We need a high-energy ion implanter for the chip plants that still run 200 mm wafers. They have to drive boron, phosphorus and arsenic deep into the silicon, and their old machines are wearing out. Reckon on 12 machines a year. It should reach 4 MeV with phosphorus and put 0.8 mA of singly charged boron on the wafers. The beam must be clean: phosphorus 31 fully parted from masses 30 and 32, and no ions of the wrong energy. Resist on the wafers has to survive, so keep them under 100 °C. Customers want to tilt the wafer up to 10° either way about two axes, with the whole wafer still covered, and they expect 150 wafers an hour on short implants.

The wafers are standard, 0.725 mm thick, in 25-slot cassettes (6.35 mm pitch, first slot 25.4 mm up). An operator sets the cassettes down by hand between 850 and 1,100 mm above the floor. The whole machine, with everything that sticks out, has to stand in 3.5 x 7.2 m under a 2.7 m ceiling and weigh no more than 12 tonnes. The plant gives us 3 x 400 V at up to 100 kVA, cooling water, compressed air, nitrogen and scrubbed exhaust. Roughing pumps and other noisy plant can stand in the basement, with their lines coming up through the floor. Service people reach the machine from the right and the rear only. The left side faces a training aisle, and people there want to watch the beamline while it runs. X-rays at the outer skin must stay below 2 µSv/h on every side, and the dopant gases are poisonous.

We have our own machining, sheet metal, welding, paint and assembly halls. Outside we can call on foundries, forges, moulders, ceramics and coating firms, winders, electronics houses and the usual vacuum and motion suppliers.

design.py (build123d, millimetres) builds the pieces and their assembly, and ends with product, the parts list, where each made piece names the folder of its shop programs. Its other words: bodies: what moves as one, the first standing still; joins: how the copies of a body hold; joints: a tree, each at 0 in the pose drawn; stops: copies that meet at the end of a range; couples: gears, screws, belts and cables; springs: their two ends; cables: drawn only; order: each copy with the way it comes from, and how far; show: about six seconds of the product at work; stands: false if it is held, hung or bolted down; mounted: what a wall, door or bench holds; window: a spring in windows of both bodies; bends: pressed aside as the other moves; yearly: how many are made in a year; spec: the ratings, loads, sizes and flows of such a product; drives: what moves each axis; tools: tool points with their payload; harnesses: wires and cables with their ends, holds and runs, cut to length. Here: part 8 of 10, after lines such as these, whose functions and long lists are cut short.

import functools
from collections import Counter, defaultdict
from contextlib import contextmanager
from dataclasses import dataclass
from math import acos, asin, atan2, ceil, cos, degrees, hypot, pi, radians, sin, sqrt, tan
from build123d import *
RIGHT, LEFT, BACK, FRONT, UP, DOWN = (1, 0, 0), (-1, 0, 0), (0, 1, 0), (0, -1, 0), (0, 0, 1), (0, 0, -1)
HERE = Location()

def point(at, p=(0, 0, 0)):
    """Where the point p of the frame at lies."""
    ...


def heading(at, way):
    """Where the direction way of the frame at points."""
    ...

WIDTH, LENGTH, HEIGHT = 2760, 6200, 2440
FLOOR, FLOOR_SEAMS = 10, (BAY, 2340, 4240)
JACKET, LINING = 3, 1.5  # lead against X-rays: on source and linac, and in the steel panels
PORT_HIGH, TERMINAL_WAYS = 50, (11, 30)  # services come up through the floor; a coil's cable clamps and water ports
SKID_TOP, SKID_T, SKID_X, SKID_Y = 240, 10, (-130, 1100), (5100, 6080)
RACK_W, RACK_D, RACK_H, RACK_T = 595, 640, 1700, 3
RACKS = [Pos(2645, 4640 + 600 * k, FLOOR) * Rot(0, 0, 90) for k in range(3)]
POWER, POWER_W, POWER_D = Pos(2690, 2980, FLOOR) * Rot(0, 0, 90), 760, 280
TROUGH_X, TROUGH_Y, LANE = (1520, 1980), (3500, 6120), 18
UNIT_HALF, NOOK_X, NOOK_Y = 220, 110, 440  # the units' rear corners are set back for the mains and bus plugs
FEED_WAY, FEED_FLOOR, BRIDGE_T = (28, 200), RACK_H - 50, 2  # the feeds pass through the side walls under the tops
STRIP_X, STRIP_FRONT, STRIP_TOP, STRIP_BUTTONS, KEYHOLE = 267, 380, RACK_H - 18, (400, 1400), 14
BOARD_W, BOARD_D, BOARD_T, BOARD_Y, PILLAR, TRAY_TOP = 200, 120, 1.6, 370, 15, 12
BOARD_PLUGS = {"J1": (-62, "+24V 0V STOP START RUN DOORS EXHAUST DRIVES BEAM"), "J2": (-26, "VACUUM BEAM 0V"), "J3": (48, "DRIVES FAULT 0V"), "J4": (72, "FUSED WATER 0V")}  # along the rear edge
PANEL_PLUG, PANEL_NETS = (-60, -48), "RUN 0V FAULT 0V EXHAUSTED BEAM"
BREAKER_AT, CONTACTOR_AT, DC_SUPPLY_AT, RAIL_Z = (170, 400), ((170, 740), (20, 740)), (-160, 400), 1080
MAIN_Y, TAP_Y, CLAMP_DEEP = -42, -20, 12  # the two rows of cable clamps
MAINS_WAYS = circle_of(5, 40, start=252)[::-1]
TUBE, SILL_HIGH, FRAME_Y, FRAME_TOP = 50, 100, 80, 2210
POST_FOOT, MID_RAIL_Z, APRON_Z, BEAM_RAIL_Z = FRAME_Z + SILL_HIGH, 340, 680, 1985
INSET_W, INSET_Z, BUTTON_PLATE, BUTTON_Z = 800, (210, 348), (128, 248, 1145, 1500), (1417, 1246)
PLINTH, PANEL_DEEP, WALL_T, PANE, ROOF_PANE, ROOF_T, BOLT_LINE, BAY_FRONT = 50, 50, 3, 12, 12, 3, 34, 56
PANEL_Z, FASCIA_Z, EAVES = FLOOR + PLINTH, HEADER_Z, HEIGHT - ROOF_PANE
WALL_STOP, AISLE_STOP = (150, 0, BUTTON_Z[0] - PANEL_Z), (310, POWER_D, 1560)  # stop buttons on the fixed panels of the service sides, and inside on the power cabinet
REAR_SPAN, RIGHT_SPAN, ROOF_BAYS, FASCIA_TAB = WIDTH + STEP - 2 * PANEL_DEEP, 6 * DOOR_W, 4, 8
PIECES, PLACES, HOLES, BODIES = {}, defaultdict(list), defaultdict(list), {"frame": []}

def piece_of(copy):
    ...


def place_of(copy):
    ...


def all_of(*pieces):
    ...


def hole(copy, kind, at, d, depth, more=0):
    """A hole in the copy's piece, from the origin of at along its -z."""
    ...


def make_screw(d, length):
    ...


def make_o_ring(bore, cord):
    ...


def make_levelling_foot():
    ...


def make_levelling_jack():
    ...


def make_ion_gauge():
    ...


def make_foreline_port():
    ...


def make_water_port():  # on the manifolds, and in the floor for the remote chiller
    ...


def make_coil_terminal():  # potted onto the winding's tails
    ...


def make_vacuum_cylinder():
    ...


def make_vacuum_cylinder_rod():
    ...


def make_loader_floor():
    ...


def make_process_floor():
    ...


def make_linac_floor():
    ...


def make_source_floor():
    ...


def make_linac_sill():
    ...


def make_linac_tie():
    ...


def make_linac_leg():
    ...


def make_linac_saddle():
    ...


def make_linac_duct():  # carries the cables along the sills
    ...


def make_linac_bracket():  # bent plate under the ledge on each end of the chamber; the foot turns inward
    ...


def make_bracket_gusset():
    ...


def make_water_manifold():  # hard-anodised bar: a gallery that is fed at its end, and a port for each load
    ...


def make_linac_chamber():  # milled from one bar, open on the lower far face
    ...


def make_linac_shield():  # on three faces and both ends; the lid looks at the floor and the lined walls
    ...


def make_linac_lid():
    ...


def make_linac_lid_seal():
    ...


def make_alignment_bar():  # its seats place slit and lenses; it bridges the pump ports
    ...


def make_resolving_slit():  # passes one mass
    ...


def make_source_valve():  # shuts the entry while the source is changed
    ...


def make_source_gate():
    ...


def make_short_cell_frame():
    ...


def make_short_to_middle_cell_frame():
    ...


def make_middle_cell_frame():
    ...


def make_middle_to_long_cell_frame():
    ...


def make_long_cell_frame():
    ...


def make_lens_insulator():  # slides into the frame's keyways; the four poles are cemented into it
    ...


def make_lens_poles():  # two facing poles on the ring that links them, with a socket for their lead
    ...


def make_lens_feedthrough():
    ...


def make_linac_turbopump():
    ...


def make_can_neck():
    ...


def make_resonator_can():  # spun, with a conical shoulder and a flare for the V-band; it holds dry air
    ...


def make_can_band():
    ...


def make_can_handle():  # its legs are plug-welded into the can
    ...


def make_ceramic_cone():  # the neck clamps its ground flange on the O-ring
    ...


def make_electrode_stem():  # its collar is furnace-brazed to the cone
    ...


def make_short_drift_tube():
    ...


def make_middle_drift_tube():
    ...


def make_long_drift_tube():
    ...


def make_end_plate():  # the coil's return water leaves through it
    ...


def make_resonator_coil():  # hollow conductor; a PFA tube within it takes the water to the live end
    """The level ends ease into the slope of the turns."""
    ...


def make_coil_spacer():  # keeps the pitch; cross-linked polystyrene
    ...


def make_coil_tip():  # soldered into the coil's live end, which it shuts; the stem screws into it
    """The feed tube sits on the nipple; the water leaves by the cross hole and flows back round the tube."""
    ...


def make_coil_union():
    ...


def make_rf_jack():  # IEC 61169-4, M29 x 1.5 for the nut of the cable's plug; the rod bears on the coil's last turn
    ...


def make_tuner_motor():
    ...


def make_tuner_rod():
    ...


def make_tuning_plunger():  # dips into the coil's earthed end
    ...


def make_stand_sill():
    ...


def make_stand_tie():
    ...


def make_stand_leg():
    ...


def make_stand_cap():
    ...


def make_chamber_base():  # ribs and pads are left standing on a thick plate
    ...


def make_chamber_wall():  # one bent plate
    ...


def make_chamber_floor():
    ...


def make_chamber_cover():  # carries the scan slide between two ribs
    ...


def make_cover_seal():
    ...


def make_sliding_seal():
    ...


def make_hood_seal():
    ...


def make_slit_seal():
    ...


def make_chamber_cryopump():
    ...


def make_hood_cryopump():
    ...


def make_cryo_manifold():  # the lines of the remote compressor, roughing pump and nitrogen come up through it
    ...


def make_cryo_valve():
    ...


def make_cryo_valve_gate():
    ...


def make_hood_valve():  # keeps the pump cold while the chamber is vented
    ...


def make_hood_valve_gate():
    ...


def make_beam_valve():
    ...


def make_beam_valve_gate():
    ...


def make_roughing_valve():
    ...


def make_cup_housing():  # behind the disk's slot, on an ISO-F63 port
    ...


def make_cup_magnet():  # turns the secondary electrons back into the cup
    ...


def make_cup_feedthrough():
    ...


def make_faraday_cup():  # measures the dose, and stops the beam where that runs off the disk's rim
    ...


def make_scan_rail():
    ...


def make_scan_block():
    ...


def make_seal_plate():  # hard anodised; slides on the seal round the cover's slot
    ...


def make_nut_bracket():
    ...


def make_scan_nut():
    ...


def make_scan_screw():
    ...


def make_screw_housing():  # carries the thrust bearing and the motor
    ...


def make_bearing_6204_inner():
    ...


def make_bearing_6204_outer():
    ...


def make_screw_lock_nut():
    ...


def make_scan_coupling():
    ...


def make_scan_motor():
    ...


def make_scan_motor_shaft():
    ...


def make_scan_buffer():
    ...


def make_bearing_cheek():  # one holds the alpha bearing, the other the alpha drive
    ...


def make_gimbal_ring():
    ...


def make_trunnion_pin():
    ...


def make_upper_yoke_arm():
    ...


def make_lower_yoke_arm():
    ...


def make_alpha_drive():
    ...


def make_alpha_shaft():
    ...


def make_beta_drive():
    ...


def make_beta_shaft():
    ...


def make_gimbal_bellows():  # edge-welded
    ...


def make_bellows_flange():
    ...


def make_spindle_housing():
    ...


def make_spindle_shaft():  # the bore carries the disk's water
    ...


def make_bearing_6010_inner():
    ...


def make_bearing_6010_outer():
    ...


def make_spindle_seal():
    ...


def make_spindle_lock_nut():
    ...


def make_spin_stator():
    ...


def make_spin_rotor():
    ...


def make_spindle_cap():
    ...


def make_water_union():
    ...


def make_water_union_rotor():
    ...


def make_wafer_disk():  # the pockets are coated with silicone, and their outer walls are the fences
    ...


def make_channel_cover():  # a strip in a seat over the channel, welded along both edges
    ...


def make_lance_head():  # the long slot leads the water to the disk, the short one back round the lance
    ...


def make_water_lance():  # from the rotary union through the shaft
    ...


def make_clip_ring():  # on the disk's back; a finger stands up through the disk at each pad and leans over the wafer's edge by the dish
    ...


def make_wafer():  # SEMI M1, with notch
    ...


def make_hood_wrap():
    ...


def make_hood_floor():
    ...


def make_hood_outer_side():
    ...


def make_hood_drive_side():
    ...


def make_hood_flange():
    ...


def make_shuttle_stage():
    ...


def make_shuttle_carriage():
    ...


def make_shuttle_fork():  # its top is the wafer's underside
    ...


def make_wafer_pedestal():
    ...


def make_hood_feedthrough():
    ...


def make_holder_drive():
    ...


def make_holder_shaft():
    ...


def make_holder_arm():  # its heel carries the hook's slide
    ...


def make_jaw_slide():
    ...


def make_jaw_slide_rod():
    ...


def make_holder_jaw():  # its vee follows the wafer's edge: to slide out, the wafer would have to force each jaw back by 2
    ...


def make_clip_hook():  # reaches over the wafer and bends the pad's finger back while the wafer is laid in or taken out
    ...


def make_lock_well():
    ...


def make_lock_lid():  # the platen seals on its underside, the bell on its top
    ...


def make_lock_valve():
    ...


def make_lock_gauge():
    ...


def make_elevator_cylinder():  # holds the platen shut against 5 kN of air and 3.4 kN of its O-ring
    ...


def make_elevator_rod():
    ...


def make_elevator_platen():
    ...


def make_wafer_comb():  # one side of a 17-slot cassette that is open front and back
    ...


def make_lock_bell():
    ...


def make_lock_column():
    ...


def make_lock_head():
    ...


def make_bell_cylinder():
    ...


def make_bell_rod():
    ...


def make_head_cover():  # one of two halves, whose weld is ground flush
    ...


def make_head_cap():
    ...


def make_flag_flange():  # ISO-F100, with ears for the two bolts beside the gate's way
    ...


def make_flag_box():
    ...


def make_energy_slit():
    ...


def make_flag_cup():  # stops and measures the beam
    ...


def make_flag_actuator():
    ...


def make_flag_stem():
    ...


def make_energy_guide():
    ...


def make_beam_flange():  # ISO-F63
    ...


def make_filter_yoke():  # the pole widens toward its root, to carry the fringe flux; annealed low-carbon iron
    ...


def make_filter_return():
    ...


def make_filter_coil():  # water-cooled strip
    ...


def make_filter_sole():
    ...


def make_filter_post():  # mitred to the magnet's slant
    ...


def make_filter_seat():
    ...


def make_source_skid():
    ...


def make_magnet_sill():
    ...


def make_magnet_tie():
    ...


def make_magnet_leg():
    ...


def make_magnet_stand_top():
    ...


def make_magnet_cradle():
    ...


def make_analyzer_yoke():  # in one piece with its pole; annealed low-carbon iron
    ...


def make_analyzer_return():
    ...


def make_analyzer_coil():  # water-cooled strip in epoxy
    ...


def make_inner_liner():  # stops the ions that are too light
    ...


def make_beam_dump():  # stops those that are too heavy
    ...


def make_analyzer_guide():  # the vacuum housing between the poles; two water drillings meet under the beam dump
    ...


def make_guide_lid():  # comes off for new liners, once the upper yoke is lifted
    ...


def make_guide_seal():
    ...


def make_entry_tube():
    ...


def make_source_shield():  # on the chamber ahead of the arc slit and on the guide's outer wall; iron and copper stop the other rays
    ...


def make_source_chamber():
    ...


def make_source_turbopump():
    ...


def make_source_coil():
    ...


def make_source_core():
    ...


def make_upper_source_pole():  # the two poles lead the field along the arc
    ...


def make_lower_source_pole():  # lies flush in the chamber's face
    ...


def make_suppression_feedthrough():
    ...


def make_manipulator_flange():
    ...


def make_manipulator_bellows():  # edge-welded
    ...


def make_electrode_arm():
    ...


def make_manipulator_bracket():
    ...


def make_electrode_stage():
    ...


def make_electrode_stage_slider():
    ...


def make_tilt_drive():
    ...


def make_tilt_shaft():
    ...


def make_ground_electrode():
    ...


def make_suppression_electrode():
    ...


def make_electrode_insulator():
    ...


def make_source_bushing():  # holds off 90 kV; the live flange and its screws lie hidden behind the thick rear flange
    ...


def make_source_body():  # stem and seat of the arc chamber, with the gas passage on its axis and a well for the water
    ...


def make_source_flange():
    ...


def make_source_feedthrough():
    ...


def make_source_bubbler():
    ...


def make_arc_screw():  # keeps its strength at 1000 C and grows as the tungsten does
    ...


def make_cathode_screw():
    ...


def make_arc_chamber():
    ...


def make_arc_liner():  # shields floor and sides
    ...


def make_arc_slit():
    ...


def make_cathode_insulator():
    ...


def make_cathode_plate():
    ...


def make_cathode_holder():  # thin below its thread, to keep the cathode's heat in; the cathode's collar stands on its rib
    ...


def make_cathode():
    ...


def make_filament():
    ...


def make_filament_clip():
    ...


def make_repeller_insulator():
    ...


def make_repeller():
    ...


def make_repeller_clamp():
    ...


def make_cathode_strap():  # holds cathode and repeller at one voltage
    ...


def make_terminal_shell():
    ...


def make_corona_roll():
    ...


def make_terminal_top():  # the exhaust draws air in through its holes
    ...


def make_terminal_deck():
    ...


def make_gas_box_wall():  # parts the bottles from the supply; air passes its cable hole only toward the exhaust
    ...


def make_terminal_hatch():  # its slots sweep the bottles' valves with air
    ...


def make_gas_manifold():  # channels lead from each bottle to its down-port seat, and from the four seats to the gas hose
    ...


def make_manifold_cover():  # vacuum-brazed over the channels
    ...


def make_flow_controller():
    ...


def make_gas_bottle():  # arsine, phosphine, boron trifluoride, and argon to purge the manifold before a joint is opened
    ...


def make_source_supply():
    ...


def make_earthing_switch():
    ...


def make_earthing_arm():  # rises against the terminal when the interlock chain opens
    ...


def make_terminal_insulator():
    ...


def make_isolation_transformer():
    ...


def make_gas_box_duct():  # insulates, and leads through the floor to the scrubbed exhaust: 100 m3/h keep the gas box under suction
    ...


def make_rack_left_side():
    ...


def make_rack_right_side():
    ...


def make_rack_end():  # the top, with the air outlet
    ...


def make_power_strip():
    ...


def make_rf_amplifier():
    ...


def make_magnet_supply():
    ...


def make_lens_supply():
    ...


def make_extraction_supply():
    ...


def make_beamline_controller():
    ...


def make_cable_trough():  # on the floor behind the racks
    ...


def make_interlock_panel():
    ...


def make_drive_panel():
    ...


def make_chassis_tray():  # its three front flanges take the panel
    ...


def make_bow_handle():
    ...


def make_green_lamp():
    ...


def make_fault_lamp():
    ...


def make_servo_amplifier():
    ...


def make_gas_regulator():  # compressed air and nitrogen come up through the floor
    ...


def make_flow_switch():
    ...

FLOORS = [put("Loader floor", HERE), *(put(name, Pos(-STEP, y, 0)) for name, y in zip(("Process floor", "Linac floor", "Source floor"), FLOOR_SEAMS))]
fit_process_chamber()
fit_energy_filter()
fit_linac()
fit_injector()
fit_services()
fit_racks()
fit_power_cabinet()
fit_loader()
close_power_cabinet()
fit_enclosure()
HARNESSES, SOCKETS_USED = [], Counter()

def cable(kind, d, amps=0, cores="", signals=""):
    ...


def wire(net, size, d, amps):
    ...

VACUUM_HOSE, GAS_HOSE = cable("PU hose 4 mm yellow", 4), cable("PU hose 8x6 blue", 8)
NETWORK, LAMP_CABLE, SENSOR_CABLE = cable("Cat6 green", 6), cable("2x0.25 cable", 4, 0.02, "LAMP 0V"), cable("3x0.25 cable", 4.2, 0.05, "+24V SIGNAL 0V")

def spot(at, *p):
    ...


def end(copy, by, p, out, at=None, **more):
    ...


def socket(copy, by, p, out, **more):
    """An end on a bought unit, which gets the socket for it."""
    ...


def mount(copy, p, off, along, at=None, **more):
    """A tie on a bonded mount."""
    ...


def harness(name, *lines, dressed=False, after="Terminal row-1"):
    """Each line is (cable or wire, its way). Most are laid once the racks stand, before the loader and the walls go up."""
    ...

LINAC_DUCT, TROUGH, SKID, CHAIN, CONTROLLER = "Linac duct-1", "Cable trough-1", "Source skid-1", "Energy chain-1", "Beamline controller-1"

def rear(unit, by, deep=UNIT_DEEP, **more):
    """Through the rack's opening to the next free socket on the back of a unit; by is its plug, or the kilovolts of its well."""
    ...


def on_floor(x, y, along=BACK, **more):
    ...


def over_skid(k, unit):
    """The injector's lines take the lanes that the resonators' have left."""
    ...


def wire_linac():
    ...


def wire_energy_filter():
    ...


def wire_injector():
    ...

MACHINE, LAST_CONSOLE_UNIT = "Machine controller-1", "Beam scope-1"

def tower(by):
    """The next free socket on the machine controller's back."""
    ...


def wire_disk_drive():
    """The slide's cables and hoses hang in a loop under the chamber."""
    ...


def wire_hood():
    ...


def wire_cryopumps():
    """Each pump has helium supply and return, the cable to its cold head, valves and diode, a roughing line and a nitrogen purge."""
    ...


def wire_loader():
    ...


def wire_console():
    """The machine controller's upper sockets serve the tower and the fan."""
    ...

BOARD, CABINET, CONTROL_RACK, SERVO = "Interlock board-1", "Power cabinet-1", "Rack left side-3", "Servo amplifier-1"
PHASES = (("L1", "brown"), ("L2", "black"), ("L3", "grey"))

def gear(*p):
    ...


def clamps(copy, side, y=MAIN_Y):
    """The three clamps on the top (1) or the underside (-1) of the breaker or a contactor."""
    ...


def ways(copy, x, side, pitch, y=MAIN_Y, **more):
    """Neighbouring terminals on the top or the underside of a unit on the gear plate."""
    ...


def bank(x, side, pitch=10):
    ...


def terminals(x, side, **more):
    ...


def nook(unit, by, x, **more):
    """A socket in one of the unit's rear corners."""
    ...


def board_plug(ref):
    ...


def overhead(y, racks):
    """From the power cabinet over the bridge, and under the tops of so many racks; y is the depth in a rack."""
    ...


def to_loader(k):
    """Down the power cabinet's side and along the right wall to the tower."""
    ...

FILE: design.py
def wire_power_cabinet():
    def phases(name, mm2, d, amps, loads, sources, between=lambda k: ()):
        return [(wire(f"{net}{name}", f"{mm2} mm2 {colour}", d, amps), [load, *between(k), source]) for k, ((net, colour), load, source) in enumerate(zip(PHASES, loads, sources))]
    breaker, beam, drives, dc, (x, _) = "Main breaker-1", "Contactor-1", "Contactor-2", "Control supply-1", BREAKER_AT
    inlet = [end("Mains hub-1", "open", (u, v, -FLOOR), UP) for u, v, _ in MAINS_WAYS]
    lug = lambda n: end(f"Earth stud-{n}", "ring M8", (0, 0, 9), BACK, row=heading(place_of(f"Earth stud-{n}"), UP))
    tie = lambda u, z, way=DOWN: mount("Gear plate-1", (u, 0, z), FRONT, way, after="Cable bridge-1")
    harness("Mains", *((cable("1x95 cable", 19, 118, net), [load, source]) for (net, _), load, source in zip(PHASES, clamps(breaker, -1), inlet)),
            (cable("1x95 cable", 19, 40, "N"), [bank(x + 70, -1), tie(x + 80, 750), tie(x + 80, 450), inlet[3]]),
            (cable("1x50 cable", 15, 0, "PE"), [bank(x + 92, -1), tie(x + 105, 750), tie(x + 105, 450), inlet[4]]))
    harness("Switchgear", (wire("PE", "16 mm2 green-yellow", 7.3, 0), [lug(1), gear(320, -70, 12), tie(320, 400, UP), tie(320, 750, UP), bank(x + 110, -1)]),
            (wire("PE", "16 mm2 green-yellow", 7.3, 0), [lug(2), tie(300, 500, UP), tie(300, 750, UP), ways("Breaker bank-1", x + 110, -1, 10, TAP_Y)]),
            *phases(" ON", 95, 15, 105, clamps(beam, -1), clamps(breaker, 1)),
            *phases(" BEAM", 95, 15, 105, [bank(x + 40 * k, -1) for k in (-1, 0, 1)], clamps(beam, 1)),
            *phases(" ON", 16, 7.3, 25, clamps(drives, -1), clamps(breaker, 1, TAP_Y), lambda k: [gear(40 * k - 20, MAIN_Y, 545 + 14 * k), gear(x + 35 * (k - 1), TAP_Y, 545 + 14 * k)]),
            *phases(" DRIVES", 16, 7.3, 12, [bank(40 * k - 20, -1) for k in range(3)], clamps(drives, 1)),
            *phases(" ON", 16, 7.3, 13, [bank(-62 - 14 * k, -1) for k in range(3)], clamps(drives, -1, TAP_Y),
                    lambda k: [tie(-100 - 14 * k, 780), gear(-100 - 14 * k, -10, 600 - 14 * k), gear(40 * k - 20, TAP_Y, 600 - 14 * k)]))
    coil = lambda net: cable("2x0.75 cable", 5.6, 0.2, f"{net} 0V")
    harness("Control wiring", (cable("4x1.5 cable", 8, 3.5, "L1 L2 L3", "PE"), [ways(dc, -145, 1, 8), tie(-148, 750, UP), bank(-122, -1, 8)]),
            (cable("2x0.75 cable", 5.6, 1.5, "+24V 0V"), [terminals(-220, -1), tie(-220, 750), ways(dc, -212, 1, 8)]),
            (coil("DRIVES"), [ways(drives, -25, 1, 8, -82), gear(-45, -85, 900), gear(-185, -70, 930), terminals(-207, -1)]),
            (coil("BEAM"), [ways(beam, 125, 1, 8, -82), gear(105, -85, 910), gear(-175, -70, 950), terminals(-194, -1)]))


def wire_racks():
    outlet = lambda n, by, z: socket(f"Power strip-{n}", by, (STRIP_X, NOOK_Y, z), BACK, after=f"Power strip-{n}")
    single, three = cable("3x4 cable", 10.1, 18, "L N", "PE"), cable("4x4 cable", 11.3, 18, "L1 L2 L3", "PE")
    loads = [all_of("RF amplifier")[:7], all_of("RF amplifier")[7:], all_of("Magnet supply", "Lens supply", "Extraction supply")]
    for n, (at, units) in enumerate(zip(RACKS, loads), 1):
        lane = 210 - 27 * n
        feed = [bank(333 - 90 * n, 1, 18), gear(333 - 90 * n, MAIN_Y, FEED_FLOOR + 22), *overhead(lane, n - 1), spot(at, STRIP_X, lane, FEED_FLOOR + 18),
                end(f"Power strip-{n}", "mould", (STRIP_X, STRIP_FRONT, FEED_FLOOR + 12), FRONT)]
        cords = [(three if piece_of(unit) == "Magnet supply" else single, [nook(unit, "M23", 150), outlet(n, "M23", place_of(unit).position.Z + 65)]) for unit in units]
        bus = [(NETWORK, [nook(upper, "M12 8", -140), nook(lower, "M12 8", -170)]) for lower, upper in zip([CONTROLLER] * (n == 3) + units, units[n < 3:])]
        harness(f"Rack {n}", (cable("5x16 cable", 22.5, 42, "L1 L2 L3", "N PE"), feed), *cords, *bus)
    along = lambda n, x, y: mount(f"Rack end-{n}", (x, y, 0), DOWN, RIGHT)
    up_side = lambda n, y: [spot(RACKS[n - 1], -255, 560, RACK_H - 110), spot(RACKS[n - 1], -255, 480, RACK_H - 25), spot(RACKS[n - 1], -255, y, RACK_H - 15)]
    harness("Rack bus", *((NETWORK, [nook(loads[n - 1][-1], "M12 8", -170), *up_side(n, 38), along(n, -130, 38), along(n, 230, 38), spot(RACKS[n], -220, 38, RACK_H - 8), spot(RACKS[n], -220, 200, RACK_H - 25), *up_side(n + 1, 38)[1::-1], nook(loads[n][-1], "M12 8", -200)]) for n in (1, 2)))
    at = functools.partial(spot, RACKS[2])
    harness("Transformer mains", (cable("3x2.5 cable", 8.5, 14, "L N", "PE"),
                                  [socket("Isolation transformer-1", "M17", (170, 10, 70), RIGHT), Vector(1500, 5840, 190), at(0, RACK_D, 85), at(60, 540, 60), at(170, 600, 90), at(STRIP_X, 590, 130), outlet(3, "M17", 130)]))


def wire_control_rack():
    """Its drives and controls are fed past the power strip, down the side wall."""
    at, dc = functools.partial(spot, RACKS[2]), "Control supply-1"
    rise = lambda x, lane: [gear(x, lane - 207, 1550), mount("Power cabinet end-1", (x + 170, lane + 45, 0), DOWN, RIGHT), *overhead(lane, 2), at(-180, lane, RACK_H - 20), at(-190, lane + 100, 1560)]
    wall = lambda y, low: [mount(CONTROL_RACK, (RACK_T - RACK_W / 2, y, z), RIGHT, DOWN, after="Power strip-3") for z in (1350, low)]
    nets = lambda ref: BOARD_PLUGS[ref][1]
    harness("Control feeds",
            (cable("4x2.5 cable", 9.6, 12, "L1 L2 L3", "PE"), [bank(-18, 1, 18), *rise(-18, 102), *wall(330, 700), at(-260, 520, 330), at(-150, 520, 200), socket(SERVO, "M17", (-150, 330, 100), BACK)]),
            (cable("4x10 cable", 16.5, 26, "+48V 0V +24V 0V"), [ways(dc, -105, 1, 10, -125), *rise(-105, 82), *wall(360, 1000), at(-265, 600, 850), at(-200, 600, 723), nook(CONTROLLER, "M23", -200, amps=30, mm2=10)]),
            (cable("9x0.5 cable", 7.9, 1, nets("J1")), [terminals(-215, 1), *rise(-215, 62), *wall(300, 750), at(-260, 540, 500), at(-62, 560, 424), board_plug("J1")]))
    harness("Interlock signals", (cable("3x0.25 cable", 4.2, 0.05, nets("J2")), [nook(CONTROLLER, "M8 3", -140), at(-140, 590, 700), at(-26, 590, 440), board_plug("J2")]),
            (cable("3x0.25 cable", 4.2, 0.05, nets("J3")), [socket(SERVO, "M8 3", (110, 330, 150), BACK), at(110, 520, 240), at(48, 520, 424), board_plug("J3")]),
            (cable("3x0.25 cable", 4.2, 0.05, nets("J4")), [socket("Flow switch-1", "M8 3", (0, 0, PORT_HIGH), UP), Vector(860, 5080, 420), Vector(880, 5200, 260), *over_skid(11, BOARD), at(72, RACK_D + 45, 420), board_plug("J4")]))


def wire_panels():
    lead = lambda copy: end(copy, "lead", (0, 0, -30), DOWN, pitch=3, row=heading(place_of(copy), RIGHT))
    at = functools.partial(spot, place_of(SERVO))
    harness("Drive lamps", *((LAMP_CABLE, [lead(lamp), at(205, 90, z), at(205, 160, z), socket(SERVO, "M8 3", (130, 160, z), RIGHT)]) for lamp, z in (("Green lamp-1", 85), ("Green lamp-2", 132))),
            (LAMP_CABLE, [lead("Fault lamp-1"), at(-80, 100, 295), at(-80, 160, 295), socket(SERVO, "M8 3", (-80, 160, 225), UP)]), after="Fault lamp-1")
    parts, nets, plug = ("Green lamp-3", "Fault lamp-2", "Override switch-1"), PANEL_NETS.split(), spot(place_of(BOARD), *PANEL_PLUG, 12)
    fork = mount("Chassis tray-2", (PANEL_PLUG[0], 230, TRAY_TOP + 2.3), UP, BACK)
    HARNESSES.append({"name": "Interlock lamps", "after": parts[-1], "holds": {"fork": {"at": point(HERE, fork.at), **fork.entry}},
                      "ends": {"board": {"board": BOARD, "ref": "J5"}, **{f"x{k}": lead(copy).entry for k, copy in enumerate(parts)}},
                      "runs": [["fork", ceil(1.3 * (fork.at - plug).length), "board"], *([f"x{k}", ceil(1.1 * (lead(copy).at - fork.at).length), "fork"] for k, copy in enumerate(parts))],
                      "wires": [[net, f"board.{k + 1}", f"x{k // 2}.{k % 2 + 1}", "AWG24 blue", 0.3] for k, net in enumerate(nets)]})

def wire_loader_feeds():
    way = [*to_loader(0), Vector(2600, 900, 150)]  # the controller stays on; its drives and valves are fed through the drive contactor
    harness("Loader mains", (cable("3x1.5 cable", 7.2, 5, "L N", "PE"), [bank(-162, -1), gear(-162, -100, 820), *way, *tower("M17")]),
            (cable("3x1.5 cable", 7.2, 6, "DRIVES N", "PE"), [bank(95, -1), gear(90, -120, 980), gear(-130, -125, 900), *way, *tower("M17")]), after=LAST_CONSOLE_UNIT)
    air = [end("Gas regulator-1", "fitting", (x, 0, 2 * PORT_HIGH), UP) for x in (-11, 11)]
    beside = (TROUGH_X[1] + RACKS[0].position.X - RACK_D) / 2
    rack = [*(on_floor(beside, y, after=TROUGH) for y in (4250, 4850, 5400)), *(mount(CONTROL_RACK, (-283, RACK_D, z), BACK, UP) for z in (180, 500))]
    front = [Vector(2560, 900, 130), *(on_floor(2640, y) for y in (1100, 1700, 2300)), *(on_floor(2392, y, after=TROUGH) for y in (2650, 3350))]
    harness("Network and air", (NETWORK, [*tower("M12 8"), *front, *rack, *rear(CONTROLLER, "M12 8")]),
            (GAS_HOSE, [*tower("fitting"), *front, Vector(2392, 3470, 20), Vector(2370, 3540, 190), air[1]]),
            (GAS_HOSE, [air[0], Vector(2250, 3720, 190), Vector(2100, 3950, 20), *rack, *rear(CONTROLLER, "fitting")]), after=LAST_CONSOLE_UNIT)
    harness("Lock vent", (GAS_HOSE, [socket("Lock valve-2", "fitting", (0, -70, 28), FRONT), end("Gas regulator-2", "fitting", (11, 0, 2 * PORT_HIGH), UP)]))


def on_right_fascia(y, z, along):
    return mount(f"Fascia lining-{1 + (y > LENGTH - RIGHT_SPAN / 2)}", (WIDTH - WALL_T - LINING, y, z), LEFT, along, HERE)


def wire_stops():
    """The stop buttons of the aisle and the service sides lie in series with the operator's, ahead of the start relay's latch."""
    loop, level, buttons = cable("2x0.5 cable yellow", 4.8, 0.2, "+24V CLEAR"), FASCIA_Z + 260, all_of("Stop button")
    contact = lambda button, side: end(button, "screw", (5 * side, 0, -30), DOWN, pitch=5, row=UP)
    aisle = [mount("Power cabinet-1", (x, POWER_D - RACK_T, AISLE_STOP[2]), FRONT, RIGHT) for x in (-170, 170)]
    lines = [[terminals(-290, 1, after="Terminal row-1"), mount("Gear plate-1", (-290, 0, 1350), FRONT, UP, after="Terminal row-1"), gear(-290, -4, AISLE_STOP[2]), *aisle, contact(buttons[0], 1)]]
    way = [contact(buttons[0], -1), spot(POWER, AISLE_STOP[0] + 5, 220, RACK_H - 30), spot(POWER, AISLE_STOP[0] + 5, 220, RACK_H + 200), Vector(2680, 3250, level + 50),
           *(on_right_fascia(y, level + 50, FRONT) for y in range(3100, 900, -520)), Vector(WIDTH - 30, 880, level + 50)]
    hole("Power cabinet end-1", "clear", POWER * Pos(AISLE_STOP[0] + 5, 220, RACK_H + RACK_T), 12, RACK_T)
    rear = lambda *xs: [mount("Fascia lining-3", (x, LENGTH - WALL_T - LINING, level), FRONT, LEFT, HERE) for x in xs]
    right = lambda *ys: [on_right_fascia(y, level, BACK) for y in ys]
    onward = (right(1120, 1630), right(2030, 2500, 2970, 3430), right(3840, 4390, 4940, 5490, 6040), rear(2360, 1910), [])
    for button, lead, ties in zip(buttons[2:], ("Broad lining-1", "Broad lining-2", "Broad lining-4", *all_of("Rear lining")), onward):
        drop = lambda side: [*(spot(place_of(lead), WALL_STOP[0] + 25 * side, PANEL_DEEP + 12, FASCIA_Z - PANEL_Z + z) for z in (60, -60)),
                             mount(lead, (WALL_STOP[0] + 25 * side, WALL_T + LINING, WALL_STOP[2] + 240), BACK, (0, 0, side))]
        lines.append([*way, *drop(-1), contact(button, -1)])
        way = [contact(button, 1), *drop(1)[::-1], *ties]
    harness("Aisle stop", (loop, lines[0]))
    harness("Service stops", *((loop, line) for line in lines[1:]), after="@rear fascia 1")


def wire_guards():
    """The gas box's exhaust switch and the door switches are chained along the fascias; the buttons' cable lies on the floor."""
    link = cable("4x0.25 cable yellow", 4.8, 0.2, "+24V 0V DOORS EXHAUST")
    plug = lambda n, side: socket(f"Door interlock-{n}", "M8 4", (6.5 * side, 0, 45), UP)
    back = lambda x, way=RIGHT, z=2110: mount("Fascia lining-3", (x, LENGTH - WALL_T - LINING, z), FRONT, way, HERE)
    side = lambda y: on_right_fascia(y, 2110, FRONT)
    from_duct = [Vector(640, 6040, SKID_TOP + 10), *(mount(SKID, (x, 6060, SKID_TOP), UP, LEFT, HERE) for x in (540, 160)), Vector(40, 6120, SKID_TOP + 10),
                 *(mount("Narrow lining-3", (40, LENGTH - WALL_T - LINING, z), FRONT, UP, HERE) for z in (420, 880, 1340, 1800)), Vector(40, LENGTH - PANEL_DEEP - 25, FASCIA_Z)]
    harness("Door chain", (link, [socket("Flow switch-2", "M8 4", (0, 0, PORT_HIGH), UP), *from_duct, back(40, UP, 2060), Vector(60, 6185, 2170), plug(4, 1)]),
            (link, [plug(4, -1), *map(back, range(400, 2600, 520)), plug(3, 1)]), (link, [plug(3, -1), side(5930), side(5430), plug(2, 1)]), (link, [plug(2, -1), *map(side, range(5020, 3500, -470)), plug(1, 1)]),
            (link, [plug(1, -1), Vector(2700, 3350, 2110), Vector(2620, 3420, 2000), Vector(2606, 3540, 1760), Vector(2606, 3540, 1670), mount("Cable bridge-1", (60, 39, 0), UP, LEFT),
                    *(mount("Power cabinet end-1", (x, 84, 0), DOWN, LEFT, after="Terminal row-1") for x in (200, -150)), gear(-265, -160, RACK_H - 60),
                    mount("Gear plate-1", (-265, 0, 1350), FRONT, DOWN, after="Terminal row-1"), terminals(-265, 1, after="Terminal row-1")]), after=f"@roof bay {ROOF_BAYS}")
    post = [mount("Loader post-2", (-TUBE / 2, 0, z), LEFT, UP) for z in (200, 450)]
    behind = [Vector(200, 125, APRON_Z), Vector(195, 125, 1100)]
    start = [end("Start button-1", "screw", (0, y, -30), DOWN, pitch=3, row=RIGHT) for y in (-4, 4)]
    harness("Buttons", (cable("5x0.5 cable yellow", 6.2, 0.2, "CLEAR STOP START RUN 0V"),
                        [terminals(-270, -1), *to_loader(1), Vector(2680, 320, 13), *(on_floor(x, 320, LEFT) for x in range(2500, 300, -700)), Vector(190, 320, 13), Vector(190, 150, 100), *post, *behind, start[0]]),
            (cable("2x0.5 cable yellow", 4.8, 0.2, "CLEAR STOP"), [end("Stop button-2", "screw", (0, 0, -30), DOWN, pitch=6, row=RIGHT), Vector(188, 100, sum(BUTTON_Z) / 2), start[1]]), after="@front covers")


wire_linac()
wire_energy_filter()
wire_injector()
wire_disk_drive()
wire_hood()
wire_cryopumps()
wire_loader()
wire_console()
wire_power_cabinet()
wire_racks()
wire_control_rack()
wire_panels()
wire_loader_feeds()
wire_stops()
wire_guards()


if __name__ == "__main__":
    assembly = Compound(children=[
        *[at * make_loader_floor() for at in PLACES["Loader floor"]],  # Loader floor
        *[at * make_process_floor() for at in PLACES["Process floor"]],  # Process floor
        *[at * make_linac_floor() for at in PLACES["Linac floor"]],  # Linac floor
        *[at * make_source_floor() for at in PLACES["Source floor"]],  # Source floor
        *[at * make_stand_tie() for at in PLACES["Stand tie"]],  # Stand tie
        *[at * make_stand_sill() for at in PLACES["Stand sill"]],  # Stand sill
        *[at * make_stand_leg() for at in PLACES["Stand leg"]],  # Stand leg
        *[at * make_stand_cap() for at in PLACES["Stand cap"]],  # Stand cap
        *[at * make_levelling_foot() for at in PLACES["Levelling foot"]],  # Levelling foot
        *[at * make_screw(12, 20) for at in PLACES["Screw M12x20"]],  # Screw M12x20
        *[at * make_chamber_base() for at in PLACES["Chamber base"]],  # Chamber base
        *[at * make_chamber_wall() for at in PLACES["Chamber wall"]],  # Chamber wall
        *[at * make_chamber_floor() for at in PLACES["Chamber floor"]],  # Chamber floor
        *[at * make_roughing_valve() for at in PLACES["Roughing valve"]],  # Roughing valve
        *[at * make_hood_floor() for at in PLACES["Hood floor"]],  # Hood floor
        *[at * make_hood_wrap() for at in PLACES["Hood wrap"]],  # Hood wrap
        *[at * make_hood_outer_side() for at in PLACES["Hood outer side"]],  # Hood outer side
        *[at * make_hood_drive_side() for at in PLACES["Hood drive side"]],  # Hood drive side
        *[at * make_hood_flange() for at in PLACES["Hood flange"]],  # Hood flange
        *[at * make_vacuum_cylinder() for at in PLACES["Vacuum cylinder"]],  # Vacuum cylinder
        *[at * make_vacuum_cylinder_rod() for at in PLACES["Vacuum cylinder rod"]],  # Vacuum cylinder rod
        *[at * make_screw(6, 20) for at in PLACES["Screw M6x20"]],  # Screw M6x20
        *[at * make_wafer_pedestal() for at in PLACES["Wafer pedestal"]],  # Wafer pedestal
        *[at * make_shuttle_stage() for at in PLACES["Shuttle stage"]],  # Shuttle stage
        *[at * make_shuttle_carriage() for at in PLACES["Shuttle carriage"]],  # Shuttle carriage
        *[at * make_screw(6, 30) for at in PLACES["Screw M6x30"]],  # Screw M6x30
        *[at * make_shuttle_fork() for at in PLACES["Shuttle fork"]],  # Shuttle fork
        *[at * make_screw(5, 25) for at in PLACES["Screw M5x25"]],  # Screw M5x25
        *[at * make_holder_arm() for at in PLACES["Holder arm"]],  # Holder arm
        *[at * make_jaw_slide() for at in PLACES["Jaw slide"]],  # Jaw slide
        *[at * make_jaw_slide_rod() for at in PLACES["Jaw slide rod"]],  # Jaw slide rod
        *[at * make_holder_jaw() for at in PLACES["Holder jaw"]],  # Holder jaw
        *[at * make_clip_hook() for at in PLACES["Clip hook"]],  # Clip hook
        *[at * make_o_ring(77, 5) for at in PLACES["O-ring 77x5"]],  # O-ring 77x5
        *[at * make_holder_drive() for at in PLACES["Holder drive"]],  # Holder drive
        *[at * make_holder_shaft() for at in PLACES["Holder shaft"]],  # Holder shaft
        *[at * make_hood_feedthrough() for at in PLACES["Hood feedthrough"]],  # Hood feedthrough
        *[at * make_o_ring(220, 5) for at in PLACES["O-ring 220x5"]],  # O-ring 220x5
        *[at * make_hood_valve() for at in PLACES["Hood valve"]],  # Hood valve
        *[at * make_hood_valve_gate() for at in PLACES["Hood valve gate"]],  # Hood valve gate
        *[at * make_screw(10, 30) for at in PLACES["Screw M10x30"]],  # Screw M10x30
        *[at * make_hood_cryopump() for at in PLACES["Hood cryopump"]],  # Hood cryopump
        *[at * make_screw(10, 100) for at in PLACES["Screw M10x100"]],  # Screw M10x100
        *[at * make_hood_seal() for at in PLACES["Hood seal"]],  # Hood seal
        *[at * make_screw(8, 30) for at in PLACES["Screw M8x30"]],  # Screw M8x30
        *[at * make_chamber_cover() for at in PLACES["Chamber cover"]],  # Chamber cover
        *[at * make_cover_seal() for at in PLACES["Cover seal"]],  # Cover seal
        *[at * make_cup_housing() for at in PLACES["Cup housing"]],  # Cup housing
        *[at * make_screw(8, 25) for at in PLACES["Screw M8x25"]],  # Screw M8x25
        *[at * make_cup_magnet() for at in PLACES["Cup magnet"]],  # Cup magnet
        *[at * make_cup_feedthrough() for at in PLACES["Cup feedthrough"]],  # Cup feedthrough
        *[at * make_faraday_cup() for at in PLACES["Faraday cup"]],  # Faraday cup
        *[at * make_sliding_seal() for at in PLACES["Sliding seal"]],  # Sliding seal
        *[at * make_scan_rail() for at in PLACES["Scan rail"]],  # Scan rail
        *[at * make_scan_block() for at in PLACES["Scan block"]],  # Scan block
        *[at * make_scan_buffer() for at in PLACES["Scan buffer"]],  # Scan buffer
        *[at * make_seal_plate() for at in PLACES["Seal plate"]],  # Seal plate
        *[at * make_o_ring(205, 5) for at in PLACES["O-ring 205x5"]],  # O-ring 205x5
        *[at * make_nut_bracket() for at in PLACES["Nut bracket"]],  # Nut bracket
        *[at * make_scan_nut() for at in PLACES["Scan nut"]],  # Scan nut
        *[at * make_scan_screw() for at in PLACES["Scan screw"]],  # Scan screw
        *[at * make_screw_housing() for at in PLACES["Screw housing"]],  # Screw housing
        *[at * make_bearing_6204_outer() for at in PLACES["Bearing 6204 outer"]],  # Bearing 6204 outer
        *[at * make_bearing_6204_inner() for at in PLACES["Bearing 6204 inner"]],  # Bearing 6204 inner
        *[at * make_screw_lock_nut() for at in PLACES["Screw lock nut"]],  # Screw lock nut
        *[at * make_scan_coupling() for at in PLACES["Scan coupling"]],  # Scan coupling
        *[at * make_scan_motor() for at in PLACES["Scan motor"]],  # Scan motor
        *[at * make_scan_motor_shaft() for at in PLACES["Scan motor shaft"]],  # Scan motor shaft
        *[at * make_screw(12, 45) for at in PLACES["Screw M12x45"]],  # Screw M12x45
        *[at * make_spindle_housing() for at in PLACES["Spindle housing"]],  # Spindle housing
        *[at * make_gimbal_bellows() for at in PLACES["Gimbal bellows"]],  # Gimbal bellows
        *[at * make_bellows_flange() for at in PLACES["Bellows flange"]],  # Bellows flange
        *[at * make_bearing_6010_outer() for at in PLACES["Bearing 6010 outer"]],  # Bearing 6010 outer
        *[at * make_bearing_6010_inner() for at in PLACES["Bearing 6010 inner"]],  # Bearing 6010 inner
        *[at * make_spindle_seal() for at in PLACES["Spindle seal"]],  # Spindle seal
        *[at * make_spindle_shaft() for at in PLACES["Spindle shaft"]],  # Spindle shaft
        *[at * make_spindle_lock_nut() for at in PLACES["Spindle lock nut"]],  # Spindle lock nut
        *[at * make_spin_stator() for at in PLACES["Spin stator"]],  # Spin stator
        *[at * make_spin_rotor() for at in PLACES["Spin rotor"]],  # Spin rotor
        *[at * make_spindle_cap() for at in PLACES["Spindle cap"]],  # Spindle cap
        *[at * make_water_union() for at in PLACES["Water union"]],  # Water union
        *[at * make_water_union_rotor() for at in PLACES["Water union rotor"]],  # Water union rotor
        *[at * make_upper_yoke_arm() for at in PLACES["Upper yoke arm"]],  # Upper yoke arm
        *[at * make_lower_yoke_arm() for at in PLACES["Lower yoke arm"]],  # Lower yoke arm
        *[at * make_gimbal_ring() for at in PLACES["Gimbal ring"]],  # Gimbal ring
        *[at * make_beta_drive() for at in PLACES["Beta drive"]],  # Beta drive
        *[at * make_beta_shaft() for at in PLACES["Beta shaft"]],  # Beta shaft
        *[at * make_trunnion_pin() for at in PLACES["Trunnion pin"]],  # Trunnion pin
        *[at * make_bearing_cheek() for at in PLACES["Bearing cheek"]],  # Bearing cheek
        *[at * make_alpha_drive() for at in PLACES["Alpha drive"]],  # Alpha drive
        *[at * make_alpha_shaft() for at in PLACES["Alpha shaft"]],  # Alpha shaft
        *[at * make_wafer_disk() for at in PLACES["Wafer disk"]],  # Wafer disk
        *[at * make_channel_cover() for at in PLACES["Channel cover"]],  # Channel cover
        *[at * make_lance_head() for at in PLACES["Lance head"]],  # Lance head
        *[at * make_water_lance() for at in PLACES["Water lance"]],  # Water lance
        *[at * make_wafer() for at in PLACES["Wafer"]],  # Wafer
        *[at * make_clip_ring() for at in PLACES["Clip ring"]],  # Clip ring
        *[at * make_screw(4, 8) for at in PLACES["Screw M4x8"]],  # Screw M4x8
        *[at * make_lock_well() for at in PLACES["Lock well"]],  # Lock well
        *[at * make_elevator_cylinder() for at in PLACES["Elevator cylinder"]],  # Elevator cylinder
        *[at * make_elevator_rod() for at in PLACES["Elevator rod"]],  # Elevator rod
        *[at * make_elevator_platen() for at in PLACES["Elevator platen"]],  # Elevator platen
        *[at * make_o_ring(245, 5) for at in PLACES["O-ring 245x5"]],  # O-ring 245x5
        *[at * make_wafer_comb() for at in PLACES["Wafer comb"]],  # Wafer comb
        *[at * make_screw(5, 16) for at in PLACES["Screw M5x16"]],  # Screw M5x16
        *[at * make_o_ring(274, 5) for at in PLACES["O-ring 274x5"]],  # O-ring 274x5
        *[at * make_lock_lid() for at in PLACES["Lock lid"]],  # Lock lid
        *[at * make_lock_valve() for at in PLACES["Lock valve"]],  # Lock valve
        *[at * make_lock_gauge() for at in PLACES["Lock gauge"]],  # Lock gauge
        *[at * make_lock_column() for at in PLACES["Lock column"]],  # Lock column
        *[at * make_lock_bell() for at in PLACES["Lock bell"]],  # Lock bell
        *[at * make_lock_head() for at in PLACES["Lock head"]],  # Lock head
        *[at * make_bell_cylinder() for at in PLACES["Bell cylinder"]],  # Bell cylinder
        *[at * make_bell_rod() for at in PLACES["Bell rod"]],  # Bell rod
        *[at * make_head_cover() for at in PLACES["Head cover"]],  # Head cover
        *[at * make_head_cap() for at in PLACES["Head cap"]],  # Head cap
        *[at * make_slit_seal() for at in PLACES["Slit seal"]],  # Slit seal
        *[at * make_cryo_valve() for at in PLACES["Cryo valve"]],  # Cryo valve
        *[at * make_cryo_valve_gate() for at in PLACES["Cryo valve gate"]],  # Cryo valve gate
        *[at * make_chamber_cryopump() for at in PLACES["Chamber cryopump"]],  # Chamber cryopump
        *[at * make_ion_gauge() for at in PLACES["Ion gauge"]],  # Ion gauge
        *[at * make_beam_valve() for at in PLACES["Beam valve"]],  # Beam valve
        *[at * make_beam_valve_gate() for at in PLACES["Beam valve gate"]],  # Beam valve gate
        *[at * make_o_ring(109, 5) for at in PLACES["O-ring 109x5"]],  # O-ring 109x5
        *[at * make_flag_box() for at in PLACES["Flag box"]],  # Flag box
        *[at * make_energy_guide() for at in PLACES["Energy guide"]],  # Energy guide
        *[at * make_beam_flange() for at in PLACES["Beam flange"]],  # Beam flange
        *[at * make_energy_slit() for at in PLACES["Energy slit"]],  # Energy slit
        *[at * make_flag_flange() for at in PLACES["Flag flange"]],  # Flag flange
        *[at * make_screw(8, 100) for at in PLACES["Screw M8x100"]],  # Screw M8x100
        *[at * make_flag_actuator() for at in PLACES["Flag actuator"]],  # Flag actuator
        *[at * make_flag_stem() for at in PLACES["Flag stem"]],  # Flag stem
        *[at * make_flag_cup() for at in PLACES["Flag cup"]],  # Flag cup
        *[at * make_filter_sole() for at in PLACES["Filter sole"]],  # Filter sole
        *[at * make_filter_post() for at in PLACES["Filter post"]],  # Filter post
        *[at * make_filter_seat() for at in PLACES["Filter seat"]],  # Filter seat
        *[at * make_filter_return() for at in PLACES["Filter return"]],  # Filter return
        *[at * make_filter_yoke() for at in PLACES["Filter yoke"]],  # Filter yoke
        *[at * make_filter_coil() for at in PLACES["Filter coil"]],  # Filter coil
        *[at * make_coil_terminal() for at in PLACES["Coil terminal"]],  # Coil terminal
        *[at * make_screw(16, 100) for at in PLACES["Screw M16x100"]],  # Screw M16x100
        *[at * make_linac_tie() for at in PLACES["Linac tie"]],  # Linac tie
        *[at * make_linac_sill() for at in PLACES["Linac sill"]],  # Linac sill
        *[at * make_linac_leg() for at in PLACES["Linac leg"]],  # Linac leg
        *[at * make_linac_saddle() for at in PLACES["Linac saddle"]],  # Linac saddle
        *[at * make_linac_duct() for at in PLACES["Linac duct"]],  # Linac duct
        *[at * make_levelling_jack() for at in PLACES["Levelling jack"]],  # Levelling jack
        *[at * make_water_manifold() for at in PLACES["Water manifold"]],  # Water manifold
        *[at * make_water_port() for at in PLACES["Water port"]],  # Water port
        *[at * make_flow_switch() for at in PLACES["Flow switch"]],  # Flow switch
        *[at * make_linac_chamber() for at in PLACES["Linac chamber"]],  # Linac chamber
        *[at * make_linac_shield() for at in PLACES["Linac shield"]],  # Linac shield
        *[at * make_alignment_bar() for at in PLACES["Alignment bar"]],  # Alignment bar
        *[at * make_resolving_slit() for at in PLACES["Resolving slit"]],  # Resolving slit
        *[at * make_short_cell_frame() for at in PLACES["Short cell frame"]],  # Short cell frame
        *[at * make_lens_insulator() for at in PLACES["Lens insulator"]],  # Lens insulator
        *[at * make_lens_poles() for at in PLACES["Lens poles"]],  # Lens poles
        *[at * make_short_to_middle_cell_frame() for at in PLACES["Short to middle cell frame"]],  # Short to middle cell frame
        *[at * make_middle_cell_frame() for at in PLACES["Middle cell frame"]],  # Middle cell frame
        *[at * make_middle_to_long_cell_frame() for at in PLACES["Middle to long cell frame"]],  # Middle to long cell frame
        *[at * make_long_cell_frame() for at in PLACES["Long cell frame"]],  # Long cell frame
        *[at * make_linac_lid() for at in PLACES["Linac lid"]],  # Linac lid
        *[at * make_lens_feedthrough() for at in PLACES["Lens feedthrough"]],  # Lens feedthrough
        *[at * make_linac_lid_seal() for at in PLACES["Linac lid seal"]],  # Linac lid seal
        *[at * make_o_ring(160, 5) for at in PLACES["O-ring 160x5"]],  # O-ring 160x5
        *[at * make_linac_turbopump() for at in PLACES["Linac turbopump"]],  # Linac turbopump
        *[at * make_source_valve() for at in PLACES["Source valve"]],  # Source valve
        *[at * make_source_gate() for at in PLACES["Source gate"]],  # Source gate
        *[at * make_linac_bracket() for at in PLACES["Linac bracket"]],  # Linac bracket
        *[at * make_bracket_gusset() for at in PLACES["Bracket gusset"]],  # Bracket gusset
        *[at * make_can_neck() for at in PLACES["Can neck"]],  # Can neck
        *[at * make_resonator_can() for at in PLACES["Resonator can"]],  # Resonator can
        *[at * make_can_handle() for at in PLACES["Can handle"]],  # Can handle
        *[at * make_end_plate() for at in PLACES["End plate"]],  # End plate
        *[at * make_coil_union() for at in PLACES["Coil union"]],  # Coil union
        *[at * make_tuner_motor() for at in PLACES["Tuner motor"]],  # Tuner motor
        *[at * make_tuner_rod() for at in PLACES["Tuner rod"]],  # Tuner rod
        *[at * make_tuning_plunger() for at in PLACES["Tuning plunger"]],  # Tuning plunger
        *[at * make_resonator_coil() for at in PLACES["Resonator coil"]],  # Resonator coil
        *[at * make_coil_tip() for at in PLACES["Coil tip"]],  # Coil tip
        *[at * make_coil_spacer() for at in PLACES["Coil spacer"]],  # Coil spacer
        *[at * make_rf_jack() for at in PLACES["RF jack"]],  # RF jack
        *[at * make_can_band() for at in PLACES["Can band"]],  # Can band
        *[at * make_ceramic_cone() for at in PLACES["Ceramic cone"]],  # Ceramic cone
        *[at * make_electrode_stem() for at in PLACES["Electrode stem"]],  # Electrode stem
        *[at * make_short_drift_tube() for at in PLACES["Short drift tube"]],  # Short drift tube
        *[at * make_middle_drift_tube() for at in PLACES["Middle drift tube"]],  # Middle drift tube
        *[at * make_long_drift_tube() for at in PLACES["Long drift tube"]],  # Long drift tube
        *[at * make_source_skid() for at in PLACES["Source skid"]],  # Source skid
        *[at * make_magnet_tie() for at in PLACES["Magnet tie"]],  # Magnet tie
        *[at * make_magnet_sill() for at in PLACES["Magnet sill"]],  # Magnet sill
        *[at * make_magnet_leg() for at in PLACES["Magnet leg"]],  # Magnet leg
        *[at * make_magnet_stand_top() for at in PLACES["Magnet stand top"]],  # Magnet stand top
        *[at * make_magnet_cradle() for at in PLACES["Magnet cradle"]],  # Magnet cradle
        *[at * make_analyzer_guide() for at in PLACES["Analyzer guide"]],  # Analyzer guide
        *[at * make_entry_tube() for at in PLACES["Entry tube"]],  # Entry tube
        *[at * make_source_chamber() for at in PLACES["Source chamber"]],  # Source chamber
        *[at * make_inner_liner() for at in PLACES["Inner liner"]],  # Inner liner
        *[at * make_beam_dump() for at in PLACES["Beam dump"]],  # Beam dump
        *[at * make_guide_seal() for at in PLACES["Guide seal"]],  # Guide seal
        *[at * make_guide_lid() for at in PLACES["Guide lid"]],  # Guide lid
        *[at * make_source_shield() for at in PLACES["Source shield"]],  # Source shield
        *[at * make_analyzer_yoke() for at in PLACES["Analyzer yoke"]],  # Analyzer yoke
        *[at * make_analyzer_coil() for at in PLACES["Analyzer coil"]],  # Analyzer coil
        *[at * make_analyzer_return() for at in PLACES["Analyzer return"]],  # Analyzer return
        *[at * make_o_ring(177, 5) for at in PLACES["O-ring 177x5"]],  # O-ring 177x5
        *[at * make_manipulator_flange() for at in PLACES["Manipulator flange"]],  # Manipulator flange
        *[at * make_manipulator_bellows() for at in PLACES["Manipulator bellows"]],  # Manipulator bellows
        *[at * make_electrode_arm() for at in PLACES["Electrode arm"]],  # Electrode arm
        *[at * make_electrode_stage() for at in PLACES["Electrode stage"]],  # Electrode stage
        *[at * make_electrode_stage_slider() for at in PLACES["Electrode stage slider"]],  # Electrode stage slider
        *[at * make_tilt_drive() for at in PLACES["Tilt drive"]],  # Tilt drive
        *[at * make_tilt_shaft() for at in PLACES["Tilt shaft"]],  # Tilt shaft
        *[at * make_screw(6, 12) for at in PLACES["Screw M6x12"]],  # Screw M6x12
        *[at * make_manipulator_bracket() for at in PLACES["Manipulator bracket"]],  # Manipulator bracket
        *[at * make_ground_electrode() for at in PLACES["Ground electrode"]],  # Ground electrode
        *[at * make_electrode_insulator() for at in PLACES["Electrode insulator"]],  # Electrode insulator
        *[at * make_suppression_electrode() for at in PLACES["Suppression electrode"]],  # Suppression electrode
        *[at * make_source_turbopump() for at in PLACES["Source turbopump"]],  # Source turbopump
        *[at * make_suppression_feedthrough() for at in PLACES["Suppression feedthrough"]],  # Suppression feedthrough
        *[at * make_source_body() for at in PLACES["Source body"]],  # Source body
        *[at * make_source_flange() for at in PLACES["Source flange"]],  # Source flange
        *[at * make_source_bubbler() for at in PLACES["Source bubbler"]],  # Source bubbler
        *[at * make_source_feedthrough() for at in PLACES["Source feedthrough"]],  # Source feedthrough
        *[at * make_arc_chamber() for at in PLACES["Arc chamber"]],  # Arc chamber
        *[at * make_arc_screw() for at in PLACES["Arc screw"]],  # Arc screw
        *[at * make_arc_liner() for at in PLACES["Arc liner"]],  # Arc liner
        *[at * make_repeller_insulator() for at in PLACES["Repeller insulator"]],  # Repeller insulator
        *[at * make_repeller_clamp() for at in PLACES["Repeller clamp"]],  # Repeller clamp
        *[at * make_repeller() for at in PLACES["Repeller"]],  # Repeller
        *[at * make_cathode_insulator() for at in PLACES["Cathode insulator"]],  # Cathode insulator
        *[at * make_cathode_plate() for at in PLACES["Cathode plate"]],  # Cathode plate
        *[at * make_cathode_strap() for at in PLACES["Cathode strap"]],  # Cathode strap
        *[at * make_cathode_screw() for at in PLACES["Cathode screw"]],  # Cathode screw
        *[at * make_cathode_holder() for at in PLACES["Cathode holder"]],  # Cathode holder
        *[at * make_cathode() for at in PLACES["Cathode"]],  # Cathode

        *[at * make_filament_clip() for at in PLACES["Filament clip"]],  # Filament clip
        *[at * make_filament() for at in PLACES["Filament"]],  # Filament
        *[at * make_arc_slit() for at in PLACES["Arc slit"]],  # Arc slit
        *[at * make_source_bushing() for at in PLACES["Source bushing"]],  # Source bushing
        *[at * make_upper_source_pole() for at in PLACES["Upper source pole"]],  # Upper source pole
        *[at * make_source_core() for at in PLACES["Source core"]],  # Source core
        *[at * make_source_coil() for at in PLACES["Source coil"]],  # Source coil
        *[at * make_lower_source_pole() for at in PLACES["Lower source pole"]],  # Lower source pole
        *[at * make_isolation_transformer() for at in PLACES["Isolation transformer"]],  # Isolation transformer
        *[at * make_terminal_insulator() for at in PLACES["Terminal insulator"]],  # Terminal insulator
        *[at * make_earthing_switch() for at in PLACES["Earthing switch"]],  # Earthing switch
        *[at * make_earthing_arm() for at in PLACES["Earthing arm"]],  # Earthing arm
        *[at * make_gas_box_duct() for at in PLACES["Gas box duct"]],  # Gas box duct
        *[at * make_terminal_deck() for at in PLACES["Terminal deck"]],  # Terminal deck
        *[at * make_terminal_shell() for at in PLACES["Terminal shell"]],  # Terminal shell
        *[at * make_corona_roll() for at in PLACES["Corona roll"]],  # Corona roll
        *[at * make_gas_box_wall() for at in PLACES["Gas box wall"]],  # Gas box wall
        *[at * make_gas_manifold() for at in PLACES["Gas manifold"]],  # Gas manifold
        *[at * make_manifold_cover() for at in PLACES["Manifold cover"]],  # Manifold cover
        *[at * make_flow_controller() for at in PLACES["Flow controller"]],  # Flow controller
        *[at * make_screw(4, 30) for at in PLACES["Screw M4x30"]],  # Screw M4x30
        *[at * make_gas_bottle() for at in PLACES["Gas bottle"]],  # Gas bottle
        *[at * make_source_supply() for at in PLACES["Source supply"]],  # Source supply
        *[at * make_terminal_top() for at in PLACES["Terminal top"]],  # Terminal top
        *[at * make_terminal_hatch() for at in PLACES["Terminal hatch"]],  # Terminal hatch
        *[at * make_cable_trough() for at in PLACES["Cable trough"]],  # Cable trough
        *[at * make_foreline_port() for at in PLACES["Foreline port"]],  # Foreline port
        *[at * make_cryo_manifold() for at in PLACES["Cryo manifold"]],  # Cryo manifold
        *[at * make_gas_regulator() for at in PLACES["Gas regulator"]],  # Gas regulator
        *[at * make_rack_end() for at in PLACES["Rack end"]],  # Rack end
        *[at * make_rack_left_side() for at in PLACES["Rack left side"]],  # Rack left side
        *[at * make_rack_right_side() for at in PLACES["Rack right side"]],  # Rack right side
        *[at * make_screw(8, 12) for at in PLACES["Screw M8x12"]],  # Screw M8x12
        *[at * make_power_strip() for at in PLACES["Power strip"]],  # Power strip
        *[at * make_rf_amplifier() for at in PLACES["RF amplifier"]],  # RF amplifier
        *[at * make_beamline_controller() for at in PLACES["Beamline controller"]],  # Beamline controller
        *[at * make_magnet_supply() for at in PLACES["Magnet supply"]],  # Magnet supply
        *[at * make_lens_supply() for at in PLACES["Lens supply"]],  # Lens supply
        *[at * make_extraction_supply() for at in PLACES["Extraction supply"]],  # Extraction supply
        *[at * make_drive_panel() for at in PLACES["Drive panel"]],  # Drive panel
        *[at * make_bow_handle() for at in PLACES["Bow handle"]],  # Bow handle
        *[at * make_chassis_tray() for at in PLACES["Chassis tray"]],  # Chassis tray
        *[at * make_servo_amplifier() for at in PLACES["Servo amplifier"]],  # Servo amplifier
        *[at * make_green_lamp() for at in PLACES["Green lamp"]],  # Green lamp
        *[at * make_fault_lamp() for at in PLACES["Fault lamp"]],  # Fault lamp
        *[at * make_interlock_panel() for at in PLACES["Interlock panel"]],  # Interlock panel
